**Hand-over note: visit to a contract laboratory company**

The customer runs quality laboratories inside paper mills. Technicians there carry each sample from instrument to instrument by hand. They want an automated paper testing bench: a table on a cabinet, under a hood, where a strip cut across the reel is fed past four measuring modules. They will take 25 a year.

- **Strips:** 300 mm wide (their cutter fixes this), 1.2 to 8 m long, 20 to 550 g/m². Feed at 0.25 m/s; each test within 1 mm of its place along the strip.
- **Tests:** fibre orientation; roughness of both faces to ISO 8791-2; bursting strength to ISO 2758, up to 14 bar; brightness at 457 nm in 45/0 geometry.
- **Supplies:** 230 V mains, at most 360 W. Air at 5 to 6 bar, which can rise to 7.5 bar in a fault.
- **Safety:** staff reach in while it runs. Nothing may close on a finger with more than 150 N. After a stop, nothing moves until someone restarts it.
- **Abuse:** people lean on the loading end. Allow 500 N, 50 mm in from its outer edge, on the strip's centre line.
- **Space:** 3.0 m by 0.9 m of floor, 1.7 m high when closed. The strip runs 850 to 950 mm above the floor. The goods lift takes 350 kg.
- **Upkeep:** any module must come out for repair while the others stay mounted.
- **Later use:** a spare opening in the table, at least 180 by 220 mm clear, for an instrument of their own.
- **Room:** 23 °C, 50 % humidity, with paper dust everywhere.

Our shop and suppliers cover machining, sheet metal, welding, grinding, printing, moulding, casting, forging, extrusion, heat treatment, coating and electronics assembly.

---

## What the tests fix first

ISO 2758 gives the burst openings: 33.1 mm below the sheet and 30.5 mm above it. At 1.4 MPa on 860 mm², the fluid pushes the upper clamp up with 1,205 N. ISO 8791-2 gives the roughness land, 31.5 mm inside and 0.15 mm wide, and a 267 g weight.

The burst test ruins its spot, so I use two lanes, 92 mm apart. Burst works in the front lane. Brightness, the last test, reads the rear lane, which is still whole.

The load cases are the clamp at 7.5 bar, 500 N on the loading end, and a finger under a head.

## Main choices

| Question | Taken | Rejected, and why |
|---|---|---|
| Moving the strip | Two driven nips, 981 mm apart, before and after the modules | One nip before them: it lies 811 mm from the last head, so a 1.2 m strip offers that head only 389 mm |
| Module frame | C-frame of two plates, open in front | Portal: the strip's front edge lies in front of the covers, so posts would stand between operator and strip and stop the table sliding out |
| Moving the heads | Air cylinders, closed by 0.12 to 0.4 bar | The same on line air: bore 63 closes with 1,870 N at 6 bar |
| Fibre orientation | Ultrasound, eight fixed transducers, four directions in one touch | One turning pair: an extra drive, and one touch per direction |
| Burst pump | 17 mm piston on an electric actuator | 25 mm needs 687 N of the actuator's 470 N; 12 mm needs 68 mm of its 38 mm stroke |

Modules stand at a pitch of 170 mm.

## Pulling the strip

Each nip has a 40 mm polyurethane roller, driven 3:1 by a toothed belt from a 1.2 N m stepper. With 600 steps a turn, one step is 0.21 mm. At 0.25 m/s the motor turns at 6 rev/s, where I estimate 1.8 N m at the roller.

The heaviest strip weighs 1.3 kg. At an assumed friction of 0.3 it drags with 4 N, or 0.08 N m, so grip is the limit and not torque. The idler's spring gives 48 N (8 N/mm x 6 mm). Over levers of 70 and 172 mm that presses the nip with 19.5 N, which pulls about 10 N at a friction of 0.5.

The idler turns a 1,000-line encoder, 0.13 mm a line, so roller slip is measured. Peak belt pull is 168 N (3.2 N m / 19.1 mm), a light load for the 10 x 22 x 6 bearings, which are rated at about 2,700 N. A guard over each nip leaves a 4 mm slot above the table. At the seams, the table edges that the strip runs onto are bevelled 0.8 mm deep, for curled noses.

## Heads that close gently, and one that clamps

The burst cylinder has a bore of 80. Closing air gives 60 N and the moving weight about 33 N, so it lands with 93 N. Line air reaches its closing side only when two switches both report the drum down. It then clamps with 2,513 N at 5 bar; a bore of 50 would give 982 N, less than the 1,205 N that lifts it.

Line air also lifts the heads, so at least 25 mm stays free above every raised yoke.

The roughness weights float in their feet, so the cylinders never press on the measurement.

## The C-frame under the clamp

At 7.5 bar the clamp makes 3,770 N, or 1,885 N for each 4.76 mm side plate. The lever to the back of the throat is 210 mm, and the lower arm is about 101 mm deep just in front of it: at most 1,885 x 210 / (4.76 x 101² / 6) = 49 MPa. The root has a 25 mm radius; I estimate its peak below 100 MPa, still to be tested. Dowels carry the force into the plates.

## Frame and loading end

A 20 mm steel bed of 2,000 x 480 mm would weigh 151 kg, nearly half the allowance. I weld a frame from 38.1 x 2.1 mm square tube and lay 4.76 mm table plates on it.

Two arms carry the loading end. The front one takes 381 N of the 500 N at 614 mm: 234 N m on about 3,230 mm³ is 72 MPa. The frame is drilled for the table plates after welding, through one template, so weld pull does not shift the holes.

## Pieces and processes

At 25 benches a year, only the two long rails get a die of their own.

| Pieces | Material | Process and what it asks |
|---|---|---|
| Frame, tray arms | S235 | Sawn, drilled, welded, powder coated; rivet nuts in the thin walls |
| Doors, end panels, fascia, rear wall | DC01 | Laser cut, folded where needed, powder coated |
| Cabinet floors, mounting plate, belt guards | DX51D | Laser cut, folded where needed; no paint |
| Side plates, infeed and outfeed plates, covers, strip guides | 304 | Laser cut; folds with a radius of one thickness |
| Measuring table, lid | 6061 | Cut from plate, tapped or countersunk |
| Base and top plates, cheeks, guide block, pump spacer | 6061 | Milled; base plates and guide block anodised |
| Most anvils, ultrasonic and optical heads | 6061 | Turned; optical head anodised |
| Drum, its lid, burst chamber, shafts, pivot nuts | 303 | Turned |
| Roughness land and weights | 420 | Turned, hardened, ground |
| Burst piston | Phosphor bronze | Turned |
| Hood, board boxes | 5052 | Cut, rolled or folded |
| Front and hood rails | 6063 | Extruded; grooves and hollow in one section |
| Diaphragm; pads | Natural rubber; NBR | Cut from sheet |

Bought: cylinders, valves, motors, bearings, belts, sensors, switchgear, gas springs and the panel computer.

## Wires, air and stopping

The breaker and the 24 V supply sit behind a screwed cover. Each module has three plugs, for power, data and air, reached from the cabinet. Leads from moving heads run back and up to the board on top. The lamp's leads cross to the frame on the hood's hinge axis.

The stop button cuts both feed drivers, the valves and the burst actuator, and vents the air. Check valves hold raised heads up. The relay closes only on a reset button, and the boards then wait for a new start.

## Building it, and taking a module out

Switchgear and modules are built aside. Each module is lowered onto shims and two dowels and held by two M8 screws from below. Feeds, table plates, idlers, fascia, hood and doors follow.

To remove a module, the heads go up, the paper stripper slides up 12 mm, and the brightness guard and the outfeed idler with its own guard come off. The table is then lifted 11 mm and drawn forward, clearing anvils and heads by 6 mm; the narrow strip of table behind it follows. That is slow: I accept it for a single plate around all the anvils.

## Check against the brief

| Target | Verdict |
|---|---|
| Strip 300 mm wide, 1.2 to 8 m long | Width and short end met: the nips need 981 mm. A long strip hangs over the bench's ends; its feed is to be tested |
| 20 to 550 g/m² | To be tested at both ends of the range |
| 0.25 m/s; 1 mm | Speed met by calculation: 1.8 N m at the roller against 0.08 N m of drag. The 1 mm is not shown: over 8 m it allows an error of only 0.005 mm on the measuring wheel's 40 mm diameter, so each wheel must be calibrated on a strip of known length; slip to be tested |
| Four tests to standard | Standard openings and land are built in; readings to be tested |
| 14 bar burst | Met by calculation: the fluid takes 318 N, against 350 N rated and 470 N peak. That leaves 32 N for seal friction at the rated force; the friction is to be tested |
| 7.5 bar air | Side plates at most 49 MPa nominal, where 304 yields at about 205 MPa; their root and the cross plates to be tested |
| 360 W | Met: computer, lamp, motors, burst actuator and valves take 9.7 A at 24 V, 233 W, which leaves room for boards and losses |
| 150 N on a finger | Met by calculation: 93 N at most going down, and at least 25 mm left open above the yokes going up; the switch interlock must be proved |
| Restart after a stop | Provided for by the reset relay and the boards; to be tested |
| 500 N on the loading end | Arm met by calculation, at 72 MPa against a yield of 235 MPa; its welds, and the frame tube that it twists, to be tested |
| 3.0 x 0.9 x 1.7 m | Met: 2.71 x 0.80 x 1.51 m |
| Strip height | Met: 900 mm |
| 350 kg | Estimated at 270 kg, and up to 300 with tray and second nip; to be weighed |
| Module out alone | Met, but the shared table must come out first |
| Spare opening | Met: 212 x 262 mm clear; no rails or plugs are fitted there |
| Dust | A hood, and bearings that must be ordered sealed; to be tested |

Two weak spots remain. Three modules have no guard and rely on low closing force. The lower roughness land must be lapped by hand until it lies 0 to 0.015 mm under the table, because stiff board will not bend down to a lower one.

design.py (build123d, millimetres) builds the pieces and their assembly, and ends with product, the parts list, where each made piece names the folder of its shop programs. Its other words: bodies: what moves as one, the first standing still; joins: how the copies of a body hold; joints: a tree, each at 0 in the pose drawn; stops: copies that meet at the end of a range; loops: pins that close a linkage; couples: gears, screws, belts and cables; followers: pushed along until they touch; springs: their two ends; cables: drawn only; order: each copy with the way it comes from, and how far; show: about six seconds of the product at work; yearly: how many are made in a year; spec: the ratings, loads, sizes and flows of such a product; drives: what moves each axis; tools: tool points with their payload. Part 1 of 6:

FILE: design.py
"""Automated paper testing bench: four measuring modules over a table, under a hood, on a cabinet."""

from collections import namedtuple
from functools import cache
from math import acos, asin, atan2, cos, degrees, hypot, radians, sin, tan

from build123d import *


# ---- Stock and holes
GAUGE_20, GAUGE_18, GAUGE_16, GAUGE_14, GAUGE_11 = 0.91, 1.21, 1.52, 1.9, 3.04
PLATE, RIB, BAR, SLAB = 4.76, 6.35, 9.53, 12.7
TUBE, TUBE_WALL = 38.1, 2.1
HALF_TUBE = TUBE / 2
CLEAR = {3: 3.4, 4: 4.5, 5: 5.5, 6: 6.6, 8: 9, 10: 11}
COUNTERBORE = {3: 6.5, 4: 8, 5: 10, 10: 18}
SUNK_HEAD = {4: 9, 5: 11.2}
CLINCH_HOLE, PIPE = 6.4, 9.728  # G1/8 and R1/8
RIVET_NUT = {4: (6, 4, 10.5), 5: (7, 4.5, 11.5)}  # hole, start and end of the thread
LEAD_IN, DOWEL_PRESS, DOWEL_SLIP = 0.5, 0.03, 0.03
EDGE_BREAK = 0.2  # on sheets and rails that are too large to tumble
UP, DOWN, LEFT, RIGHT, FRONT, BACK = (0, 0, 1), (0, 0, -1), (-1, 0, 0), (1, 0, 0), (0, -1, 0), (0, 1, 0)
SIDES = (-1, 1)
ON_BASE = (Align.CENTER, Align.CENTER, Align.MIN)

# ---- Bench: x from the left of module 1, y from the front of the covers, z from the floor
TABLE = 900
DECK = TABLE - PLATE
MIDDLE = 462
HALF_FRAME = 998  # both ends of the bench
END_X = HALF_FRAME - HALF_TUBE
MULLION_X = 500
LEG_X = (-END_X, -MULLION_X, MULLION_X, END_X)
FRAME_FRONT, FRAME_MID = -30, 492
FRONT_Y, MID_Y, REAR_Y = FRAME_FRONT + HALF_TUBE, FRAME_MID - HALF_TUBE, 670  # frame
SILL_BOTTOM = 62
SILL_Z, SILL_TOP = SILL_BOTTOM + HALF_TUBE, SILL_BOTTOM + TUBE
BEAM_Z, BEAM_BOTTOM = DECK - HALF_TUBE, DECK - TUBE
POST_TOP, WALL_TOP, REAR_BAR_Z = 1376, 1245, 1120
BEARER_X = (MIDDLE - END_X, -280, -21, 701, 890, 1100, 1350, MIDDLE + END_X)
NIP_BEARER_X = (BEARER_X[1], BEARER_X[3])
BEARER_HOLES_Y, BRACKET_Y = (60, 268, 400), (36, 330)
WALL_POST_X = (BEARER_X[0], BEARER_X[3], BEARER_X[-1])
TRAY_ARM_Y, TRAY_ARM_LENGTH, TRAY_ARM_HOLES, TUBE_CAP = (40, 325), 650, (300, 620), 3
FOOT_X, FOOT_THREAD, FOOT_BLOCK = (-950, 0, 950), 12, (60, 28)
SILL_HOLES_X = (-960, -60, 60, 960)
FLOOR_HOLES_Y, DUCT_HOLES_Y, FLOOR_SEAM = (BEARER_HOLES_Y[0], BEARER_HOLES_Y[-1]), (520, 620), 448
FLOOR_BEARER_X, FLOOR_FLANGE = (*LEG_X, -25, 25), 20

# ---- Cabinet
DOOR_WIDTH, DOOR_DEPTH, DOOR_FRONT, DOOR_BOTTOM, DOOR_TOP = 496, 14, -50, 64, 776
DOOR_OPEN = 87  # two doors that hang back to back stay clear of each other
DOOR_PITCH = MULLION_X
DOOR_PIVOT, DOOR_PIVOT_Y = 8, DOOR_FRONT + DOOR_DEPTH / 2  # from the middle of the mullion
HINGE_Z, HINGE_HOLES, HINGE_LEAF, HINGE_LUG = (200, 680), 12, 2.5, (4.3, 10.5, 4.2)
HANDLE_X, HANDLE_LENGTH, HANDLE_HOLES, HANDLE_HOLE_Y, HANDLE_FRONT = 172, 76, 26, 8.5, -62
PANEL_HOLES_Z = tuple(z + HINGE_HOLES for z in HINGE_Z)
PANEL_TOP_HOLE_Z, END_PANEL_TOP = 1180, 1204
REAR_PANEL_TOP, REAR_HOLES_Z, REAR_BAR_HOLES_X = 1330, (400, 800, 1310), (-330, 330)
REAR_FACE = REAR_Y + HALF_TUBE
INLETS = {"gland": (-900, 700, 16), "air": (700, 300, 14)}  # x, z and thread
FASCIA = [(-44.6, 870), (-57.4, 798), (FRAME_FRONT - GAUGE_18 / 2, 781), (FRAME_FRONT - GAUGE_18 / 2, 755)]
FASCIA_HOLE_Z, FASCIA_BEND = 765, 6
CATCH_X, CATCH_Z = [m * MULLION_X + s * (DOOR_PITCH / 2 + HANDLE_X) for m in SIDES for s in SIDES], 763  # behind the handles
STOP_X, RESET_X, ISOLATOR_X, STOP_Z, STOP_THREAD = -800, -730, -900, 826, 22
RAIL_FRONT, RAIL_BOTTOM, RAIL_LIP = -48, 868, -12.5
RAIL_SLOT = (-45.8, -43.6, 870.5)  # takes the top edge of the fascia
RAIL_SCREW_Z, RAIL_SCREWS_X = 886, tuple(180 + 378 * k for k in range(-1, 4))
WALL_Y = MID_Y - HALF_TUBE
WALL_FACE = WALL_Y - GAUGE_18
SKIRTING_TOP, SKIRTING_HOLE_Z = 946, 923
WALL_BAR_Z, WALL_BAR_HOLES_X = WALL_TOP - HALF_TUBE, (-600, -200, 200, 600)
SCREEN_X, SCREEN_Z, SCREEN, VESA = -760, 1400, (290, 220, 40), 100  # beside the hood, on VESA 100
SCREEN_POST_Y, SCREEN_PLATE, SCREEN_WAY = TRAY_ARM_Y[1] + TUBE, 120, (400, 800, 16)
WALL_WAY, LOOP_HOLE = 16, (1050, 1120)
MOUNTING_PLATE, MOUNTING_HOLES_Z = (530, 260, 740), (300, 700)  # half width, bottom, top
MOUNTING_FACE = WALL_Y - GAUGE_14
DIN_Z, DIN_X, DIN_LENGTH, DIN_HOLES = 600, -190, 560, (-270, 270)  # TS 35 rail to EN 60715
SWITCHGEAR = {  # x from the middle, width, height, depth
    "Breaker": (-420, 36, 85, 70), "Power supply": (-340, 60, 125, 115), "Safety relay": (-260, 23, 100, 115),
    "Feed driver": (-222, 30, 100, 90), "Outfeed driver": (-182, 30, 100, 90), "Terminal block": (-110, 90, 50, 45), "Data hub": (0, 80, 100, 90)}
AIR_UNITS = {"Service unit": (380, 520, 110, 170, 60), "Air manifold": (220, 600, 110, 30, 30)}  # x, z, width, height, depth
AIR_UNIT_HOLES = 45
MAINS_X, MAINS_COVER, MAINS_PILLAR, MAINS_PILLARS = -385, (190, 250), 120, ((-70, 100), (20, -100))  # over the breaker and the supply
MAINS_WAY, SUPPLY_WAY = (-420, 505, 12), (510, 8, 64)  # x, z and hole; z, width and depth of the slot

# ---- Table
SEAM = 0.5
TABLE_FRONT, TABLE_REAR, TABLE_RIGHT = -12, 214, 900
PLATE_REAR = WALL_FACE - 2
TRAY_LEFT, TRAY_FRONT, TRAY_REAR = -1200, -82, 343
LID, LID_GAP = (1090, 1360, 20, 278), 2
ENTRY = (0.8, 20)  # depth and angle of the bevel on each edge that the strip runs onto
ENTRY_RUN_OUT = (1, 0.5)  # in an opening the bevel runs out into the round corners: before the edge, and past each end
# the frame is drilled for these screws after it is welded
INFEED_SCREWS = [*[(x, y) for x in BEARER_X[:2] for y in BEARER_HOLES_Y[::2]], (BEARER_X[2], BEARER_HOLES_Y[1]),
                 *[(MIDDLE - HALF_FRAME - x, y) for x in TRAY_ARM_HOLES for y in TRAY_ARM_Y]]
OUTFEED_SCREWS = [*[(x, BEARER_HOLES_Y[-1]) for x in BEARER_X[3:6]], *[(BEARER_X[-1], y) for y in BEARER_HOLES_Y[::2]]]
LID_SCREWS = [(x, y) for x in BEARER_X[5:7] for y in BEARER_HOLES_Y[:2]]
STRIP_WIDTH, STRIP_LENGTH, STRIP_Y, STRIP_NOSE, PAPER = 300, 1050, 108, -140, 0.2
GUIDE_X, GUIDE_LENGTH, GUIDE_SLOTS, GUIDE_SCREW = -850, 600, 250, 18
GUIDE_Y = STRIP_WIDTH / 2 + SEAM
FENCE_X, FENCE_FACE, FENCE_WIDTH, FENCE_FLARE = (-14, 700), STRIP_Y + GUIDE_Y, 10, 5  # in line with the rear guide
FENCE_REAR, LIP_FRONT, LIP_RISE = FENCE_FACE + FENCE_WIDTH, 243, 8

# ---- Hood
HALF_HOOD, HOOD_RADIUS, HOOD_FRONT, HOOD_SPRING_LINE, HOOD_REAR = 1005, 150, -24, 1240, 700
HOOD_TOP, HOOD_LIP = HOOD_SPRING_LINE + HOOD_RADIUS, 1214
HOOD_RAIL_FRONT, HOOD_BOTTOM = -40, 1207
HOOD_SCREW_Z, HOOD_SCREWS_X, LAMP_HOLES = 1225, (-950, -730, 730, 950), 510
HOOD_SLOT = 3  # takes up what the screws' places stray along the rail
HOOD_PIVOT_Z, HOOD_BUSH, HOOD_OPEN = 1360, 10, 74
HOOD_STOP, STOP_PIN, STOP_SLEEVE = (REAR_Y - 10, HOOD_PIVOT_Z - 30), (BAR, 44), (15.5, 12)
RIB_DEPTH, BUFFER = 50, (15, 8)
BOSS, BOSS_HOLE, BOSS_THREAD, SPRING_BOSS, HINGE_BOSS, EYE = 15.875, 16, 14, 14, 29.8, 20
HOOD_SHOULDER, HOOD_WASHERS = 16, (2, 3)  # washers outside and inside the left rib place the hood; the right rib floats on its shoulder
HOOD_GRIP, HOOD_GRIP_AT = (120, 36, 10), (190, 1235)  # centres, height and bar of the handles on the hood's ends
CLIP, CLIP_WAY, CLIP_X, CLIPS_Y = (20, 16, 8), (8, 4, 5), 22 - LAMP_HOLES, (150, 355, 560)  # for the lamp's leads; width, height and middle of their way
POST_INSIDE = END_X - HALF_TUBE
RIB_X = POST_INSIDE - SPRING_BOSS - EYE - RIB / 2
STRUT_FOOT, STRUT_HEAD, STRUT_TUBE = (REAR_Y, 1240), (345, 1279), (18, 20, 240)

# ---- Modules: x from the middle of the module, z from the table
PITCH, MODULES = 170, 4
MODULE_X = tuple(PITCH * (k + 0.5) for k in range(MODULES))
OUTER = 82
INNER = OUTER - PLATE
THROAT, MODULE_REAR, MODULE_TOP = 260, 445, 295
FRONT_LANE, REAR_LANE = 64, 156
SHIM = (150, 18, 0.38)  # gauges are picked: under a module to level it with the infeed plate, under an anvil to bring it flush with the table
BASE_BOTTOM = SHIM[2] - PLATE - TUBE
BASE_TOP = BASE_BOTTOM + SLAB
BASE_Y, BASE_SCREWS_Y = (10, 448), (60, 200, 400)
ANVIL_SEAT = BASE_TOP + SHIM[2]
SPIGOT, ANVIL_SCREWS, BASE_WAY_Y, BASE_WAY = 25, 30, 316, (90, 20)
SEAT_Y, SEAT_HOLE, WASHER = (24, 438), 11, 1.6
DOWEL, DOWEL_X, DOWEL_SLOT = 6, 50, 3  # both in the front rail: one in a hole and one in a slot
SIDE_DOWEL, SIDE_DOWEL_HOLE, BASE_DOWELS_Y, TOP_DOWELS_Y = 16, 14, (80, 380), (70, 400)  # they carry the clamp's force into the side plates
TABLE_POSTS = [(-62, 44), *[(s * 62, y) for s in SIDES for y in (190, 237)]]  # the end modules carry the table
TABLE_POST, TABLE_POST_SEAT, TABLE_POST_SUNK = (8, 30), 5, 2  # hollow, so that the table is screwed down from the cabinet
FENCE_NOTCH = (274, 7, 6)  # rear, top and radius
ROOT_RELIEF = (215, 235, -24, 25)  # start, foot, depth and radius: the clamp's force raises under 100 MPa at the root of the lower arm
BELLY, BELLY_ENDS = (230, 330, -125), (45, 417)  # of the lower arm
MODULE_RAIL, MODULE_RAIL_SCREWS = 63.5, (-300, -100, 100, 300)
TOP_BOTTOM = 240
TOP_TOP = TOP_BOTTOM + SLAB
TOP_Y, TOP_SCREWS_Y = (30, 430), (49, 212, 259, 343)
BURST_TONGUE = (52, 16, 7)  # half width, front and radius; it reaches over the burst cylinder, between the cover's arms
BRIDGE_BOTTOM, BRIDGE_Y, BRIDGE_SCREWS_Y = 169, (88, 325), (98, 136, 226, 313)
BRIDGE_SCREW_Z = BRIDGE_BOTTOM + SLAB / 2
WINDOW, WINDOW_Y = (104, 60, 8), 252  # cable way
COLUMN_Y, COLUMN_SCREWS_Z, COLUMN_ARCH = 293, (-18, 24), (56, 14)
COLUMN_TOP, COLUMN_BAR_TOP = 100, 52  # a plate closes the throat of module 1; the others are open above a low bar
NOSE_HOLE, SPARE_HOLE, STRIPPER_HOLE = (18, 146), (123, 265), (107, 218)
ARC_SLOT = ((131, 148), 114, 135, 40, 5)  # centre, radius, start, sweep, width
BOX_Y, BOX_STUD = (200, 424), (386, 263)
PILLAR, PILLARS, BOX_PAD = 80, [(0, 212), (0, 412)], (68, 326)
BOX_TOP = TOP_TOP + PILLAR + GAUGE_16
COVER_PIVOT, COVER_TOP, COVER_WIDTH = (176, 284), 294, 152.4
COVER = [(185, COVER_TOP - GAUGE_18 / 2), (100, COVER_TOP - GAUGE_18 / 2), (17, 281.4), (3.6, 191), (3.6, 176)]
COVER_SCREW_Z, COVER_LEG_Z = 182.5, 162
PAD, PAD_X, PAD_Y = (10, 3), 72, 60
NYLON_WASHER, PIVOT = 1.6, 8
DISC_SPRING, DISC_GAP = (8.2, 16, 0.6), 1.65  # two DIN 2093 B16 in series, 2.1 high when free, press with 300 N
POST_LENGTH, POST_D = 58, {5: 12.7, 8: 15.875}
SOCKET_Y, SOCKET_X, SOCKET_THREAD = 406, {"Power": -48, "Data": -20, "Air": 34}, 12  # in the base plate, plugged from the cabinet
BOARD, BOARD_AT, BOARD_HOLES, SPACER = (70, 100, 1.6), (-34, 340), (30, 45), 8
BOARD_PLUGS = {"switches": (-12, -42), "sensor": (10, -42), "send": (-31, 3), "listen": (-31, -27), "valves": (29, -14), "drive": (29, 14), "optic": (31, 32),
               "power": (-14, 42), "data": (12, 42)}
VALVE, VALVE_AT, VALVE_HOLES = (44, 70, 42), (32, 327), 41
VALVE_PORTS = ((20, 14), (36, 14), (28, 30), (44, 30), (14, 30))  # first valve, second valve, the line's pressure passed on, and twice the closing air
AIR_PART_X, AIR_PART_Y, AIR_PART_HOLES, AIR_PART_FOOT = (-42, 38, -5), 250, 26, 4  # they hang under the base plate, and are serviced through the doors
AIR_PARTS = {  # module, x and size
    "Precision regulator": (1, AIR_PART_X[0], 36, 36, 70), "Flow sensor": (1, AIR_PART_X[1], 50, 30, 40), "Measuring valve": (1, AIR_PART_X[2], 20, 30, 50),
    "Clamp relay": (2, AIR_PART_X[0], 45, 40, 80), "Clamp valve": (2, AIR_PART_X[1], 60, 40, 60)}

# Reserve is the stroke that is left when the head stands on its anvil; closing is the force of the low-pressure air that lowers the rod.
# Sections, mounting holes and ports are to ISO 21287; the rods are extended to order, and spacers shorten the guided cylinders' strokes.
Cylinder_ = namedtuple("Cylinder_", "side bore stroke reserve rod guide guides mount thread port yoke_side yoke_z yoke_top bottom top ports closing")
DIAGONAL, SQUARE = ((-1, 1), (1, -1)), ((-1, 1), (1, -1), (-1, -1), (1, 1))
HANGER_Z = TOP_BOTTOM - POST_LENGTH
SONIC = Cylinder_(75.5, 63, 25, 2, 12, 7, SQUARE, 28.25, 8, PIPE, 72, 31, 41, 89, BRIDGE_BOTTOM, (-1, 8, 61), 50)
ROUGH = Cylinder_(65.5, 50, 25, 0, 12, 8, DIAGONAL, 23.25, 8, PIPE, 66, 23, 34, 90, HANGER_Z, (1, 8, 62), 50)
BURST = Cylinder_(95.5, 80, 20, 2, 20, 8, (), 36, 10, PIPE, 56, 62, 68, 166, TOP_BOTTOM, (1, 8, 64), 60)  # its body, behind the cover
OPTIC = Cylinder_(39.5, 25, 20, 2, 10, 5, DIAGONAL, 13, 5, 5, 40, 45, 53, 120, HANGER_Z, (1, 8, 54), 20)
PISTON, END_CAP, PORT_THREAD, SWITCH, SWITCH_Y = 12, 14, 4.5, (4, 20), 9
CENTRING, CENTRING_PIN = (12, 3.5), 16  # recesses in the burst cylinder's end and in its rod
LINE_BAR, PROOF_BAR = (5, 6), 7.5

SONIC_D, SONIC_RIM, SONIC_TOP, BOSS_D, CUSHION = 96, 10, 17, 78, 2
TRANSDUCERS, TRANSDUCER_R, TRANSDUCER_D, TRANSDUCER_PROUD = 8, 26, 8, 0.5
COLLAR, MOUNT, MOUNT_WAY, MOUNT_GRIP = (11, 1, 2.5), (14, 11), 10, 0.2  # each transducer floats in rubber, so that no sound crosses the head
CLOCK_PIN, CLOCK_Y, CLOCK_DEPTH = (4, 20), -13, 7  # keeps the transducers square to the strip
BOSS_POCKET, BOSS_SCREWS, BOSS_WAY_Z, SONIC_COUNTERBORE = (64, 7), 16, 22.8, 8
BOSS_WAY, BOSS_WAY_ANGLES = 5.5, (105, 75)  # the senders' cable and the receivers' leave apart
ANVIL_PAD, PUFF_Y, PUFF_Z = (88, 2), 36, -18
ANVIL_D, ANVIL_FLANGE, ANVIL_FLANGE_TOP, ANVIL_SPIGOT, FLAT = 50, 72, -18, 8, (44, 5)
LAND_BORE, LAND_WIDTH = 31.5, 0.15  # roughness land to ISO 8791-2; the one in the table is shimmed proud, and lapped until it lies 0 to 0.015 under it
LAND_FLANK, LAND_RELIEF = 0.3, 0.5  # both flanks are ground parallel
LAND_DEPTH, LAND_WAY, CROSS_WAY = 2, 5, 4.8
STEM, STEM_SEAT, STEM_SLOT, LAND_TUBE = (6.35, 0.6, 32), (6.4, 8), 8, 7  # diameter, wall and length; the tube has a bore of 5
FOOT_BOTTOM, FOOT_CHAMFER, FOOT_COUNTERBORE, KNOB_Z, KNOB = 2, 3, 6, 13, (16, 12)
WEIGHT_D, WEIGHT_GROOVE, WEIGHT_RECESS = 49, (43, 7.5), (28, 3.3)  # 267 g each, to ISO 8791-2
WEIGHT_SOLE = 35  # the flat weight bears only over the land, so that the table doesn't carry it through a stiff sheet
WEIGHT_DROP, WEIGHT_RISE, KNOB_TIP = 1, 1.7, 4
WEIGHT_TOP = ROUGH.yoke_z - WEIGHT_RISE
DRUM_D, DRUM_RIM, DRUM_SEAM, DRUM_TOP = 118, (120, 3), 29, 42
DRUM_BORE, DRUM_SPIGOT, DRUM_SCREWS, DRUM_PORTS = 92, 4, 52, ((0, -36), (-31, -18))
BURST_OPENING, DRUM_OPENING, OPENING_RELIEF = 33.1, 30.5, 0.4  # lower and upper clamp to ISO 2758: 731 mm2 of test area
CLAMP_LAND, GRIP_GROOVES = (54, 0.8), (3.2, 0.9, 7, 0.3)  # first from the edge, pitch, count and depth of the 60 degree grooves
SEAT_WASHER = (17, 5.6)  # DIN 6319 for M8
HUB, SOCKET, SOCKET_FLOOR = (36, 56.5), 17.5, 36
KEEPER_Z, KEEPER_ANGLE = 51, -120  # a straight key reaches this screw from the front; with it out the drum stays behind as the head lifts
STUD_NECK, STUD_FLANGE, STUD_COUNTERBORE = (13, 48.7, 57.5), 22, 5.5
CLAMP_PLATE, CLAMP_SCREWS, CLAMP_RECESS, CLAMP_EDGE = (134, 110), 36, 55, 3
CHAMBER_D, CHAMBER_BORE, CHAMBER_CAVITY, CHAMBER_PORT_Z, CHAMBER_BOTTOM = 88, 17, (36, -18.5), -16, -63
FILL_Y, FILL_THREAD, FILL_WAY, FILL_HOLE = 32.5, 6.2, 2.5, 8.5  # tops up the glycerine and bleeds the sensor from above
DIAPHRAGM, DIAPHRAGM_TOP, DIAPHRAGM_SEAT, SEAT_GROOVES = (52, 0.86), -3.5, 0.66, (21.5, 23.5)  # to ISO 2758: 30 kPa for a bulge of 9
BURST_STROKE, PISTON_Z, PISTON_RING, PISTON_THREAD = 34, -62.5, 3.5, 6  # 7.7 ml of glycerine
ACTUATOR_HOLES, ACTUATOR_PILOT, ACTUATOR_COUNTERBORE = 15.5, 22, 6  # NEMA 17
PUMP_SPACER, PUMP_VENT = (76, 50, 25), (3, 3.6)
BLOCK_BOTTOM, BLOCK_HALF, BLOCK_STEP, BLOCK_BORE = 112, 48, 24, 22  # the guide block, about the drum's axis
GUIDE_AT, GUIDE_ROD, GUIDE_BUSH = (20, -20), 100, (10, 15)
GUIDE_DIP, GUIDE_HOLE = 6, (14, 8)  # the guide rod's end stands loosely in the lid: the drum swings 6 degrees each way, and can't wind up its tube
THROTTLE, THROTTLE_X, THROTTLE_HOLES = (25, 53, 12), -32, (7, 48)  # width, height and depth; half pitch and height of its screws
THROTTLE_PORT, THROTTLE_INLET, THROTTLE_OUTLET = (8, 16), 4, 22  # diameter and height of its push-in ports, and how far each stands out
LOOP_HALF, LOOP_BOTTOM, LOOP_TOP, LOOP_CORNER = 68, 110, 171, 16
LOOP_BAR, LOOP_TOP_BAR, LOOP_THICK, LOOP_RECESS = 7, 11, 6, 3
LOOP_LUG, LOOP_EYE = ((31, 138, 8), (25, 145, 10), -14), (35, 150, 8)  # two corners of the lug's lower edge and its run-out; x, z and diameter of its hole
LOOP_DEPTH, LOOP_SCREW, LOOP_PAD_Z = 15, 4.5, 139  # two pads behind it take the side screws
LOOP_SPACER, LOOP_NECK = INNER - LOOP_HALF, (BAR, GAUGE_11 + 0.25)
STRIPPER_SLOT = ((20, 114), (19, 103), (25, 92)), 7  # three points of its arc, and its width
STRIPPER_RISE, STRIPPER_WASHER = 12, 0.8  # it slides up on the spacer's neck to let the table out
OPTIC_D, OPTIC_NECK, OPTIC_CAVITY, OPTIC_SCREWS, OPTIC_LAMP, OPTIC_WAY_Z = 60, 44, (20, 25), 12, 25.5, 38
DIODE_SEAT, DIODE_CAP, DIODE_WAY, LAMP_SEAT = 8.4, 4, 11.5, (5.1, 26)  # a TO-5 can rests on its flange, whose tab clears the way
GUARD_FRONT, GUARD_BOTTOM, GUARD_SEAM, GUARD_TOP, GUARD_REAR = 5, 5.5, 121, 175, 146
GUARD_HOLE = (34, 162, 5)
GUARD_LAP, GUARD_STEP, GUARD_NOTCH = 14, 36, (72.5, 160)  # the sides' step and the panel's notches clear the cover's arms
CELL, CELL_HOLES, CELL_Y, CELL_SPACER = (22, 20, 11), 7, -22, 5
BEAM_HOLE = 10
HEAD_BEAM = (SONIC.yoke_side / 2 + CELL_SPACER + CELL[2] / 2, REAR_LANE + CELL_Y)

# ---- Strip feed: two like nips, one before the modules and one after them
CHEEK_Y, CHEEK_HALF, CHEEK_SCREWS_Z, CHEEK_BORE = (72.7, 262), 35, (-12, 6), 18
NIP_X = tuple(x + HALF_TUBE + BAR + CHEEK_HALF for x in NIP_BEARER_X)
ROLLER_D, ROLLER_Y = 40, (96, 108, 132)
NIP_Y, TABLE_SLOT = sum(ROLLER_Y[1:]) / 2, 17
FEED_Z, IDLER_Z = TABLE - ROLLER_D / 2, TABLE + PAPER + ROLLER_D / 2
FEED_BEARING = (10, 22, 6)  # 6900
JOURNAL_PRESS, END_FLOAT = 0.002, 0.5  # the inner rings are pressed on j5 journals up to the shoulders; the outer rings slide in H7 seats
PULLEY_SLIP = 0.02
SHAFT_D, SHAFT_END = 12.7, 301
MOTOR_DROP, MOTOR_SIDE, MOTOR_HOLES, MOTOR_PILOT, MOTOR_SHAFT, MOTOR_SUNK = 79, 57, 47.14 / 2, 38.1, 20.6, 8  # NEMA 23
MOTOR_FACE = CHEEK_Y[1] + MOTOR_SUNK
BELT_Y, BELT_WIDTH, BELT_THICK, PULLEY_TEETH = 286, 9, 1.2, (20, 60)  # GT2
GUARD_PILLAR, GUARD_PILLARS = 30, (24, -35)
IDLER_POST, IDLER_PIVOT, POST_SCREWS = (70, 40, 30), (292, 20), ((-27, -12), (27, 12))
ARM_X = -IDLER_POST[0] / 2 - 0.25 - BAR / 2  # from the nip
ARM_FRONT, ARM_Z, ARM_SCREWS_Z, ARM_HEEL = NIP_Y + 20, (12, 34), (17, 29), (330, 1.3)
NIP_SPRING_Y, NIP_SPRING = 362, (1.4, 10.2, 7, 28, 22)  # wire, outside, coils, free, fitted
ENCODER_HOLES, ENCODER_RAMP, FEED_WAY = 10, (13, 4), (PLATE_REAR - 20, 16)
IDLER_FLAT, IDLER_SCREW = 2.5, 11
FEED_CELL = (196, 23)  # y and z on the arm: it sees the strip before the nip does
FEED_BEAM = (ARM_X + BAR / 2 + CELL[2] / 2, FEED_CELL[0])
NIP_GUARD_X, NIP_GUARD_Y, NIP_PILLAR = (-64, 37), (102, 390), 50
NIP_GAP, NIP_SKI, NIP_WAY = 4, (14, 30), (16, 28)  # no finger passes a slot of 4 (ISO 13857); run and angle of the lead-in; way for the leads
NIP_PILLARS = [(x, y) for x in (-22, 24) for y in (325, 375)]


# ---- Modelling helpers

def outline(corners):
    """A flat face through corners (u, v), or (u, v, radius) where one is rounded."""
    with BuildSketch() as sketch:
        Polygon(*[c[:2] for c in corners], align=None)
        for u, v, *radius in corners:
            if radius:
                fillet(sketch.vertices().sort_by_distance((u, v, 0))[0], radius[0])
    return sketch.sketch


def beside(path, distance, radius):
    """The corners of a line that runs to the left of path; radius is that of path's own bends."""
    points = [Vector(p) for p in path]
    normals = [Vector(0, 0, 1).cross(b - a).normalized() for a, b in zip(points, points[1:])]
    corners = []
    for point, before, after in zip(points, [normals[0], *normals], [*normals, normals[-1]]):
        moved, turn = point + (before + after) * (distance / (1 + before.dot(after))), before.cross(after).Z
        corners.append((moved.X, moved.Y, radius - distance * (1 if turn > 0 else -1)) if abs(turn) > 1e-9 else (moved.X, moved.Y))
    return corners


def folded(path, thickness, radius=None):
    """The section of a sheet folded along path, with an inside radius of one thickness unless another is given."""
    middle = (radius or thickness) + thickness / 2
    return outline(beside(path, thickness / 2, middle) + beside(path, -thickness / 2, middle)[::-1])


def across(x, y=0, z=0):
    """The plane square to the bench's length, with y and z as its axes."""
    return Plane((x, y, z), x_dir=BACK, z_dir=RIGHT)


def facing(y):
    """The plane that faces the operator, with x and z as its axes."""
    return Plane((0, y, 0), x_dir=RIGHT, z_dir=FRONT)


def block(x, y, z, mode=Mode.ADD):
    with Locations((min(x), min(y), min(z))):
        Box(abs(x[1] - x[0]), abs(y[1] - y[0]), abs(z[1] - z[0]), align=Align.MIN, mode=mode)


def pins(points, way, d, length, mode=Mode.ADD):
    with Locations([Plane(p, z_dir=way) for p in points]):
        Cylinder(d / 2, length, align=ON_BASE, mode=mode)


def drill(points, way, d, depth):
    pins(points, way, d, depth, Mode.SUBTRACT)


def countersink(points, way, size, depth):
    drill(points, way, CLEAR[size], depth)
    with Locations([Plane(p, z_dir=way) for p in points]):
        Cone(SUNK_HEAD[size] / 2, CLEAR[size] / 2, (SUNK_HEAD[size] - CLEAR[size]) / 2, align=ON_BASE, mode=Mode.SUBTRACT)


def seat(points, way, d, depth):
    """A bore that something fits, with a lead-in."""
    drill(points, way, d, depth)
    with Locations([Plane(p, z_dir=way) for p in points]):
        Cone(d / 2 + LEAD_IN, d / 2, LEAD_IN, align=ON_BASE, mode=Mode.SUBTRACT)


def counterbore(points, way, size, sunk, depth):
    drill(points, way, CLEAR[size], depth)
    drill(points, way, COUNTERBORE[size], sunk)


def vee_grooves(radii, z, depth, way=-1):
    """Rings of 60 degrees in a face on z; way is the side on which the metal lies."""
    half = depth * tan(radians(30))
    for r in radii:
        revolve(Plane.XZ * outline([(r - half, z), (r + half, z), (r, z + way * depth)]), Axis.Z, mode=Mode.SUBTRACT)


def entry_bevel(x, y, before=0):
    """On a table plate's edge at x, between two values of y."""
    depth, slope = ENTRY[0], tan(radians(ENTRY[1]))
    section = outline([(x - before, PLATE - depth - before * slope), (x + depth / slope, PLATE), (x - before, PLATE)])
    extrude(facing(y[0]) * section, amount=y[1] - y[0], dir=BACK, mode=Mode.SUBTRACT)


def opening_bevel(x, front, rear):
    """The same on the far edge of an opening."""
    before, past = ENTRY_RUN_OUT
    entry_bevel(x, (front - past, rear + past), before)


def hexagon(flats, z, height, mode=Mode.ADD):
    with BuildSketch(Plane.XY.offset(z)) as sketch:
        RegularPolygon(flats / 2, 6, major_radius=False)
    extrude(sketch.sketch, amount=height, mode=mode)


def turn(profile):
    """Revolves corners (radius, z) about z."""
    revolve(Plane.XZ * outline(profile), Axis.Z)


def turned(profile):
    with BuildPart() as part:
        turn(profile)
    return part.part


def ring(bore, outside, height):
    return turned([(bore / 2, 0), (outside / 2, 0), (outside / 2, height), (bore / 2, height)])


def sleeve(bore, outside, bottom, top):
    """The profile of a turned sleeve with a lead-in at each end."""
    r = outside / 2
    return [(bore / 2, bottom), (r - LEAD_IN, bottom), (r, bottom + LEAD_IN), (r, top - LEAD_IN), (r - LEAD_IN, top), (bore / 2, top)]


def polar(radius, count, start=0):
    return [(radius * cos(radians(start + 360 * k / count)), radius * sin(radians(start + 360 * k / count))) for k in range(count)]


def radial(angle):
    return Vector(cos(radians(angle)), sin(radians(angle)), 0)


def swung(point, pivot, angle):
    """Where a point (y, z) goes when its front is lifted about pivot."""
    y, z, a = point[0] - pivot[0], point[1] - pivot[1], radians(angle)
    return (pivot[0] + y * cos(a) + z * sin(a), pivot[1] - y * sin(a) + z * cos(a))


def square(half, y=0):
    return [(i * half, y + j * half) for i, j in SQUARE]


def level(points, z):
    return [(x, y, z) for x, y in points]


def tray(length, width, height, thickness):
    """Four flanges folded up from a floor that lies on z = 0; the corners stay open."""
    half, bend = thickness / 2, 2 * thickness
    for plane, span, run in ((across(0), width, length), (facing(0), length, width)):
        edge = span / 2 - half
        extrude(plane * folded([(-edge, height), (-edge, half), (edge, half), (edge, height)], thickness), amount=run / 2 - bend, both=True)


def tube(plane, length):
    with BuildSketch(plane) as sketch:
        RectangleRounded(TUBE, TUBE, 2 * TUBE_WALL)
        RectangleRounded(TUBE - 2 * TUBE_WALL, TUBE - 2 * TUBE_WALL, TUBE_WALL, mode=Mode.SUBTRACT)
    extrude(sketch.sketch, amount=length)


def wall_holes(stations, face, size=5):
    """Seats for rivet nuts in the wall of a frame tube that looks toward face; stations lie on its axis."""
    seat([Vector(p) + Vector(face) * HALF_TUBE for p in stations], -Vector(face), RIVET_NUT[size][0], 2 * TUBE_WALL)


# ---- Welded frame

def make_sill():
    with BuildPart() as part:
        tube(across(-HALF_FRAME), 2 * HALF_FRAME)
        wall_holes([(x, 0, 0) for x in SILL_HOLES_X], FRONT)
        drill([(x, 0, 0) for x in FOOT_X], DOWN, FOOT_THREAD + 2, HALF_TUBE)
    return part.part


def make_beam():
    with BuildPart() as part:
        tube(across(-HALF_FRAME), 2 * HALF_FRAME)
        wall_holes([(x - MIDDLE, 0, RAIL_SCREW_Z - BEAM_Z) for x in RAIL_SCREWS_X], FRONT)
        wall_holes([(x + PITCH * MODULES / 2 - MIDDLE, 0, 0) for x in MODULE_RAIL_SCREWS], DOWN)
    return part.part


def make_wall_bar():
    with BuildPart() as part:
        tube(across(-HALF_FRAME), 2 * HALF_FRAME)
        wall_holes([(x, 0, 0) for x in WALL_BAR_HOLES_X], FRONT)
        wall_holes([(s * RIB_X, 0, 0) for s in SIDES], UP)
    return part.part


def make_rear_bar():
    with BuildPart() as part:
        tube(across(-POST_INSIDE), 2 * POST_INSIDE)
        wall_holes([(x, 0, 0) for x in REAR_BAR_HOLES_X], BACK)
    return part.part


def make_leg():
    with BuildPart() as part:
        tube(Plane.XY, BEAM_BOTTOM - SILL_TOP)
        for face in (LEFT, RIGHT):
            wall_holes([(0, 0, z + s * HINGE_HOLES - SILL_TOP) for z in HINGE_Z for s in SIDES], face)
        wall_holes([(0, 0, z - SILL_TOP) for z in (*MOUNTING_HOLES_Z, FASCIA_HOLE_Z)], FRONT)
    return part.part


def make_rear_post():
    with BuildPart() as part:
        tube(Plane.XY, POST_TOP - SILL_TOP)
        for face in (LEFT, RIGHT):
            wall_holes([(0, 0, z - SILL_TOP) for z in (*PANEL_HOLES_Z, PANEL_TOP_HOLE_Z)], face)
        wall_holes([(0, 0, z - SILL_TOP) for z in REAR_HOLES_Z], BACK)
        drill([(-HALF_TUBE, 0, z - SILL_TOP) for z in (STRUT_FOOT[1], HOOD_PIVOT_Z)], RIGHT, BOSS_HOLE, TUBE)
    return part.part


def make_wall_post():
    with BuildPart() as part:
        tube(Plane.XY, WALL_TOP - TUBE - DECK)
        for face in (LEFT, RIGHT):
            wall_holes([(0, 0, PANEL_TOP_HOLE_Z - DECK)], face)
        wall_holes([(0, 0, z - DECK) for z in (SKIRTING_HOLE_Z, PANEL_TOP_HOLE_Z)], FRONT)
    return part.part


def make_floor_bearer():
    with BuildPart() as part:
        tube(facing(REAR_Y - HALF_TUBE), REAR_Y - FRONT_Y - TUBE)
        wall_holes([(0, y, 0) for y in FLOOR_HOLES_Y + DUCT_HOLES_Y], UP)
    return part.part


def make_table_bearer():
    with BuildPart() as part:
        tube(facing(WALL_Y), MID_Y - FRONT_Y - TUBE)
        wall_holes([(0, y, 0) for y in BEARER_HOLES_Y], UP, 4)
        wall_holes([(0, y, 0) for y in BRACKET_Y], RIGHT)
    return part.part


def make_tray_arm():
    with BuildPart() as part:
        tube(across(-TRAY_ARM_LENGTH), TRAY_ARM_LENGTH)
        wall_holes([(-x, 0, 0) for x in TRAY_ARM_HOLES], UP, 4)
    return part.part


SCREEN_POST_TOP = SCREEN_Z + SCREEN_PLATE / 2


def make_screen_post():
    with BuildPart() as part:
        tube(Plane.XY, SCREEN_POST_TOP - BEAM_BOTTOM)
    return part.part


def make_screen_plate():
    with BuildPart() as part:
        with BuildSketch():
            RectangleRounded(SCREEN_PLATE, SCREEN_PLATE, 8)
        extrude(amount=PLATE)
        drill(level(square(VESA / 2), 0), UP, CLEAR[4], PLATE)
    return part.part


def make_rear_link():
    with BuildPart() as part:
        tube(facing(0), REAR_Y - MID_Y - TUBE)
    return part.part


def make_foot_block():
    with BuildPart() as part:
        with BuildSketch():
            RectangleRounded(*FOOT_BLOCK, 3)
        extrude(amount=SLAB)
        drill([(0, 0, SLAB)], DOWN, FOOT_THREAD, SLAB)
    return part.part


def boss(length):
    """Welded through both walls of a post, whose inner face is z = 0."""
    with BuildPart() as part:
        turn(sleeve(0, BOSS, -TUBE, length))
        drill([(0, 0, length)], DOWN, 6, BOSS_THREAD)
    return part.part


def make_spring_boss():
    return boss(SPRING_BOSS)


def make_hinge_boss():
    return boss(HINGE_BOSS)


def make_stop_pin():
    return turned(sleeve(0, STOP_PIN[0], 0, STOP_PIN[1]))


def make_module_rail():
    with BuildPart() as part:
        block((-PITCH * MODULES / 2, PITCH * MODULES / 2), (FRAME_FRONT, FRAME_FRONT + MODULE_RAIL), (-SLAB, 0))
        middles = [x - PITCH * MODULES / 2 for x in MODULE_X]
        drill([(x, FRONT_Y, 0) for x in MODULE_RAIL_SCREWS], DOWN, CLEAR[5], SLAB)
        drill([(x, SEAT_Y[0], 0) for x in middles], DOWN, SEAT_HOLE, SLAB)
        seat([(x + s * DOWEL_X, SEAT_Y[0], 0) for x in middles for s in SIDES], DOWN, DOWEL - DOWEL_PRESS, SLAB)
    return part.part


def make_module_shim():
    length, width, thickness = SHIM
    with BuildPart() as part:
        with BuildSketch():
            RectangleRounded(length, width, 2)
            Circle(CLEAR[8] / 2, mode=Mode.SUBTRACT)
            with GridLocations(2 * DOWEL_X, 1, 2, 1):
                Circle(CLEAR[DOWEL] / 2, mode=Mode.SUBTRACT)
        extrude(amount=thickness)
    return part.part


# ---- Cabinet

END_PANEL_SCREWS = [*[(y, z) for y in (FRONT_Y, REAR_Y) for z in PANEL_HOLES_Z], (MID_Y, PANEL_TOP_HOLE_Z), (REAR_Y, PANEL_TOP_HOLE_Z)]
REAR_PANEL_SCREWS = [*[(x, SILL_Z) for x in SILL_HOLES_X], *[(s * END_X, z) for s in SIDES for z in REAR_HOLES_Z], *[(x, REAR_BAR_Z) for x in REAR_BAR_HOLES_X]]
WALL_SCREWS = [*[(x, PANEL_TOP_HOLE_Z) for x in WALL_POST_X], *[(MIDDLE + x, WALL_BAR_Z) for x in WALL_BAR_HOLES_X]]
SKIRTING_SCREWS = [(x, SKIRTING_HOLE_Z) for x in WALL_POST_X]
FLOOR_SCREWS = [(x, y) for x in FLOOR_BEARER_X for y in FLOOR_HOLES_Y]
DUCT_SCREWS = [(s * MULLION_X, y) for s in SIDES for y in DUCT_HOLES_Y]
MOUNTING_SCREWS = [(s * MULLION_X, z) for s in SIDES for z in MOUNTING_HOLES_Z]
AIR_UNIT_SCREWS = [(x + s * AIR_UNIT_HOLES, z) for x, z, *_ in AIR_UNITS.values() for s in SIDES]
MAINS_SCREWS = [(MAINS_X + x, DIN_Z + z) for x, z in MAINS_PILLARS]
EARTH_BOLTS = ((-110, 450), (-660, 400), (-850, CATCH_Z))  # on the mounting plate, the rear panel and a bare spot of the fascia
STOP_LEAN = degrees(atan2(FASCIA[0][0] - FASCIA[1][0], FASCIA[0][1] - FASCIA[1][1]))
STOP_WAY = Vector(0, -cos(radians(STOP_LEAN)), sin(radians(STOP_LEAN)))
STOP_AT, RESET_AT, ISOLATOR_AT = (Vector(x, FASCIA[1][0] + (STOP_Z - FASCIA[1][1]) * tan(radians(STOP_LEAN)), STOP_Z) + STOP_WAY * GAUGE_18 / 2
                                  for x in (STOP_X, RESET_X, ISOLATOR_X))


def sheet(corners, thickness, screws=(), size=5):
    """A flat sheet on z = 0 with clearance holes."""
    extrude(outline(corners), amount=thickness, dir=UP)
    if screws:
        drill(level(screws, 0), UP, CLEAR[size], thickness)


def break_ends(part):
    """Breaks the edges of a rail's sawn ends, outside and in."""
    faces = part.faces().sort_by(Axis.X)
    chamfer(faces[0].edges() + faces[-1].edges(), EDGE_BREAK)


def break_rim(part):
    """Breaks both edges of a flat sheet's outline."""
    faces = part.faces().sort_by(Axis.Z)
    chamfer(faces[0].outer_wire().edges() + faces[-1].outer_wire().edges(), EDGE_BREAK)


def break_folded_rim(part, thickness):
    """The same on a folded sheet: its rim is the faces that are one thickness across."""
    rim = [face for face in part.faces() if any(abs(edge.length - thickness) < 0.001 for edge in face.edges())]
    chamfer([edge for face in rim for edge in face.edges() if abs(edge.length - thickness) > 0.001], EDGE_BREAK)


def rectangle(x0, x1, y0, y1, radius=2):
    return [(x0, y0, radius), (x1, y0, radius), (x1, y1, radius), (x0, y1, radius)]


def end_panel():
    sheet([(FRAME_FRONT, SILL_BOTTOM, 2), (REAR_FACE, SILL_BOTTOM, 2), (REAR_FACE, END_PANEL_TOP, 2), (WALL_Y, END_PANEL_TOP, 2),
           (WALL_Y, DECK - SEAM, 2), (FRAME_FRONT, DECK - SEAM, 2)], GAUGE_18, END_PANEL_SCREWS)


def make_end_panel():
    with BuildPart() as part:
        end_panel()
        break_rim(part)
    return part.part


def make_tray_end_panel():
    notch = TUBE + 10  # clears the arms' welds
    with BuildPart() as part:
        end_panel()
        break_rim(part)
        with BuildSketch():
            with Locations([(y, BEAM_Z) for y in TRAY_ARM_Y]):
                RectangleRounded(notch, notch, 4)
        extrude(amount=GAUGE_18, mode=Mode.SUBTRACT)
        drill([(*SCREEN_WAY[:2], 0)], UP, SCREEN_WAY[2], GAUGE_18)
    return part.part


def make_rear_panel():
    with BuildPart() as part:
        sheet(rectangle(-HALF_FRAME, HALF_FRAME, SILL_BOTTOM, REAR_PANEL_TOP), GAUGE_20, [*REAR_PANEL_SCREWS, EARTH_BOLTS[1]])
        break_rim(part)
        for x, z, thread in INLETS.values():
            drill([(x, z, 0)], UP, thread + 0.5, GAUGE_20)
        with BuildSketch():
            with Locations((0, 220), (0, 1000)), GridLocations(140, 16, 3, 4):
                SlotOverall(120, 6)
        extrude(amount=GAUGE_20, mode=Mode.SUBTRACT)
        chamfer(part.edges(Select.LAST).filter_by(Plane.XY), EDGE_BREAK)
    return part.part


def make_cabinet_floor():
    """The right half; the left is the same, turned round."""
    half = GAUGE_16 / 2
    front, rear = sum(FLOOR_HOLES_Y) - FLOOR_SEAM + half, FLOOR_SEAM - half
    with BuildPart() as part:
        extrude(across(SEAM) * folded([(front, FLOOR_FLANGE), (front, half), (rear, half), (rear, FLOOR_FLANGE)], GAUGE_16), amount=HALF_FRAME - SEAM, dir=RIGHT)
        drill([(x, y, 0) for x, y in FLOOR_SCREWS if x > 0], UP, CLEAR[5], GAUGE_16)
    return part.part


def make_duct_floor():
    half, notch = POST_INSIDE - 4, HALF_TUBE + 4
    with BuildPart() as part:
        sheet(rectangle(-half, half, FLOOR_SEAM + SEAM, REAR_Y), GAUGE_20, DUCT_SCREWS)
        break_rim(part)
        with BuildSketch():
            with Locations([(s * MULLION_X, FLOOR_SEAM) for s in SIDES]):
                RectangleRounded(2 * notch, 2 * (MID_Y + notch - FLOOR_SEAM), 4)
        extrude(amount=GAUGE_20, mode=Mode.SUBTRACT)
    return part.part


def make_rear_wall():
    with BuildPart() as part:
        sheet(rectangle(MIDDLE - HALF_FRAME, MIDDLE + HALF_FRAME, DECK + SEAM, WALL_TOP), GAUGE_18, WALL_SCREWS + SKIRTING_SCREWS)
        break_rim(part)
        drill([(*LOOP_HOLE, 0)], UP, WALL_WAY, GAUGE_18)
    return part.part


def make_skirting():
    with BuildPart() as part:
        sheet(rectangle(MIDDLE - HALF_FRAME, MIDDLE + HALF_FRAME, TABLE + SEAM, SKIRTING_TOP), GAUGE_16, SKIRTING_SCREWS)
    return part.part


def make_mounting_plate():
    half, bottom, top = MOUNTING_PLATE
    with BuildPart() as part:
        sheet(rectangle(-half, half, bottom, top, 5), GAUGE_14, MOUNTING_SCREWS + AIR_UNIT_SCREWS + [EARTH_BOLTS[0]] + [(DIN_X + x, DIN_Z) for x in DIN_HOLES])
        drill(level(MAINS_SCREWS, 0), UP, CLEAR[4], GAUGE_14)
        drill([(*MAINS_WAY[:2], 0)], UP, MAINS_WAY[2], GAUGE_14)
    return part.part

def make_mains_cover():
    """Lies on its front; y runs down the mounting plate."""
    (width, height), depth, (way_z, way, way_depth) = MAINS_COVER, MAINS_PILLAR + GAUGE_20 - SEAM, SUPPLY_WAY
    with BuildPart() as part:
        tray(width, height, depth, GAUGE_20)
        drill([(x, -z, 0) for x, z in MAINS_PILLARS], UP, CLEAR[4], GAUGE_20)
        with BuildSketch(across(0, 0, depth)):
            RectangleRounded(38, 18, 2)  # over the rail
            with Locations((DIN_Z - way_z, 0)):
                SlotOverall(2 * way_depth, way, rotation=90)
        extrude(amount=width, mode=Mode.SUBTRACT)
        with BuildSketch():
            with GridLocations(1, 150, 1, 2), GridLocations(1, 12, 1, 3):
                SlotOverall(100, 4)  # vents
        extrude(amount=GAUGE_20, mode=Mode.SUBTRACT)
    return part.part


def make_fascia(deburred=True):
    with BuildPart() as part:
        extrude(across(0) * folded(FASCIA, GAUGE_18, FASCIA_BEND), amount=HALF_FRAME, both=True)
        if deburred:
            break_folded_rim(part, GAUGE_18)
        drill([(x, FRAME_FRONT, FASCIA_HOLE_Z) for x in LEG_X], FRONT, CLEAR[5], GAUGE_18)
        drill([(x, FRAME_FRONT, CATCH_Z) for x in (*CATCH_X, EARTH_BOLTS[2][0])], FRONT, CLEAR[5], GAUGE_18)
        drill([STOP_AT, RESET_AT, ISOLATOR_AT], -STOP_WAY, STOP_THREAD + 0.5, GAUGE_18)
    return part.part


def make_door():
    height = DOOR_TOP - DOOR_BOTTOM
    with BuildPart() as part:
        tray(DOOR_WIDTH, height, DOOR_DEPTH, GAUGE_18)
        drill([(HANDLE_X + s * HANDLE_HOLES, -height / 2, HANDLE_HOLE_Y) for s in SIDES], BACK, CLEAR[3], height)
    return part.part


def make_door_handle():
    half = GAUGE_16 / 2
    with BuildPart() as part:
        section = folded([(DOOR_FRONT + DOOR_DEPTH, half), (HANDLE_FRONT + half, half), (HANDLE_FRONT + half, -5)], GAUGE_16)
        extrude(across(0) * section, amount=HANDLE_LENGTH / 2, both=True)
        drill([(s * HANDLE_HOLES, DOOR_FRONT + HANDLE_HOLE_Y, 0) for s in SIDES], UP, CLEAR[3], GAUGE_16)
    return part.part


def groove(y, z, width=2, depth=1):
    """A vee in a front face, for an outline that runs downward."""
    return [(y, z + width / 2), (y + depth, z), (y, z - width / 2)]


FRONT_RAIL = [(RAIL_LIP, TABLE), (RAIL_FRONT + 6, TABLE), (RAIL_FRONT, TABLE - 4), *groove(RAIL_FRONT, 893.5), *groove(RAIL_FRONT, 878, 4),
              *groove(RAIL_FRONT, 872), (RAIL_FRONT, RAIL_BOTTOM), (RAIL_SLOT[0], RAIL_BOTTOM), (RAIL_SLOT[0], RAIL_SLOT[2]), RAIL_SLOT[1:], (RAIL_SLOT[1], RAIL_BOTTOM),
              (FRAME_FRONT, RAIL_BOTTOM), (FRAME_FRONT, DECK), (RAIL_LIP, DECK)]
FRONT_RAIL_VOID = rectangle(RAIL_FRONT + 4.5, FRAME_FRONT - 3.5, RAIL_BOTTOM + 5.5, DECK - 2, 1.5)


def make_front_rail():
    with BuildPart() as part:
        with BuildSketch(across(0)):
            add(outline(FRONT_RAIL))
            add(outline(FRONT_RAIL_VOID), mode=Mode.SUBTRACT)
        extrude(amount=HALF_FRAME, both=True)
        break_ends(part)
        countersink([(x - MIDDLE, RAIL_FRONT, RAIL_SCREW_Z) for x in RAIL_SCREWS_X], BACK, 5, FRAME_FRONT - RAIL_FRONT)
    return part.part


# ---- Table

THUMB_SCREWS = [(GUIDE_X + i * GUIDE_SLOTS, STRIP_Y + j * (GUIDE_Y + GUIDE_SCREW)) for i, j in SQUARE]
POSTS = [(MODULE_X[0 if x < 0 else -1] + x, y) for x, y in TABLE_POSTS]
FENCE_SCREWS = [(x, FENCE_FACE + FENCE_WIDTH / 2) for x in MODULE_X]
OUTFEED_LEFT, OUTFEED_STEP = TABLE_RIGHT + SEAM, FENCE_REAR + SEAM
# x, front and rear of the edges that the strip runs onto as it leaves the clamp plate and the lid
CLAMP_EXIT = (MODULE_X[2] + CLAMP_PLATE[0] / 2 + SEAM, *[FRONT_LANE + s * (CLAMP_PLATE[1] / 2 - 1) for s in SIDES])
LID_EXIT = (LID[1] + LID_GAP, LID[2] + 3, LID[3] - 3)


def roller_slot(x):
    extrude(outline(rectangle(x - TABLE_SLOT, x + TABLE_SLOT, ROLLER_Y[1] - 2, ROLLER_Y[2] + 2)), amount=PLATE, dir=UP, mode=Mode.SUBTRACT)
    drill([(x + FEED_BEAM[0], FEED_BEAM[1], PLATE)], DOWN, BEAM_HOLE, PLATE)


def idler_seat(x):
    """Room for the pulley, and threads for the idler's post, its spring and the guard's pillars."""
    extrude(outline(rectangle(x - TABLE_SLOT, x + TABLE_SLOT, BELT_Y - 8, BELT_Y + 17)), amount=PLATE, dir=UP, mode=Mode.SUBTRACT)
    drill([(x + u, IDLER_PIVOT[0] + v, PLATE) for u, v in POST_SCREWS], DOWN, 5, PLATE)
    drill([(x + u, y, PLATE) for u, y in [(ARM_X, NIP_SPRING_Y), *NIP_PILLARS]], DOWN, 4, PLATE)


def make_infeed_plate():
    step = MIDDLE - HALF_FRAME - 6
    with BuildPart() as part:
        sheet([(TRAY_LEFT, TRAY_FRONT, 15), (step, TRAY_FRONT, 10), (step, TABLE_FRONT, 3), (0, TABLE_FRONT), (0, PLATE_REAR), (step, PLATE_REAR, 10),
               (step, TRAY_REAR, 10), (TRAY_LEFT, TRAY_REAR, 15)], PLATE)
        break_rim(part)
        roller_slot(NIP_X[0])
        idler_seat(NIP_X[0])
        drill([(NIP_X[0], FEED_WAY[0], PLATE)], DOWN, FEED_WAY[1], PLATE)
        countersink(level(INFEED_SCREWS, PLATE), DOWN, 4, PLATE)
        drill(level(THUMB_SCREWS, PLATE), DOWN, 5, PLATE)
    return part.part


def make_back_strip():
    """Comes out after the measuring table, with the fence and its lip on it, so that a module can be lifted."""
    with BuildPart() as part:
        sheet(rectangle(SEAM, TABLE_RIGHT, TABLE_REAR + SEAM, FENCE_REAR, 1), PLATE)
        entry_bevel(SEAM, (TABLE_REAR, FENCE_REAR))
        drill(level([p for p in POSTS if p[1] > TABLE_REAR], PLATE), DOWN, 4, PLATE)
        drill(level(FENCE_SCREWS, PLATE), DOWN, 3, PLATE)
    return part.part


def make_strip_fence():
    """Leads the strip's rear edge past the side plates."""
    start, end = FENCE_X
    with BuildPart() as part:
        sheet([(start, FENCE_FACE + FENCE_FLARE, 2), (0, FENCE_FACE, 20), (end, FENCE_FACE, 2), (end, FENCE_REAR, 2), (start, FENCE_REAR, 2)], PLATE, FENCE_SCREWS, 3)
    return part.part


def make_fence_lip():
    """Holds the strip's edge down, so that a curled nose passes under the stripper and the guard."""
    (start, end), half = FENCE_X, GAUGE_18 / 2
    with BuildPart() as part:
        extrude(facing(FENCE_REAR) * folded([(start, half + LIP_RISE), (0, half), (end, half)], GAUGE_18), amount=FENCE_REAR - LIP_FRONT, dir=FRONT)
        drill(level(FENCE_SCREWS, 0), UP, CLEAR[3], GAUGE_18)
    return part.part


def make_measuring_table():
    with BuildPart() as part:
        with BuildSketch():
            add(outline(rectangle(SEAM, TABLE_RIGHT, TABLE_FRONT, TABLE_REAR, 1)))
            with Locations((MODULE_X[0], REAR_LANE)):
                Circle(SONIC_D / 2 + SEAM, mode=Mode.SUBTRACT)
            with Locations((MODULE_X[0] + HEAD_BEAM[0], HEAD_BEAM[1])):
                Circle(BEAM_HOLE / 2, mode=Mode.SUBTRACT)
            with Locations((MODULE_X[1], FRONT_LANE), (MODULE_X[1], REAR_LANE), (MODULE_X[3], REAR_LANE)):
                Circle(ANVIL_D / 2 + SEAM, mode=Mode.SUBTRACT)
            with Locations((MODULE_X[2], FRONT_LANE)):
                RectangleRounded(CLAMP_PLATE[0] + 2 * SEAM, CLAMP_PLATE[1] + 2 * SEAM, 2 + SEAM, mode=Mode.SUBTRACT)
        extrude(amount=PLATE)
        break_rim(part)
        roller_slot(NIP_X[1])
        entry_bevel(SEAM, (TABLE_FRONT, TABLE_REAR))
        opening_bevel(*CLAMP_EXIT)
        drill(level([p for p in POSTS if p[1] < TABLE_REAR], PLATE), DOWN, 4, PLATE)
    return part.part
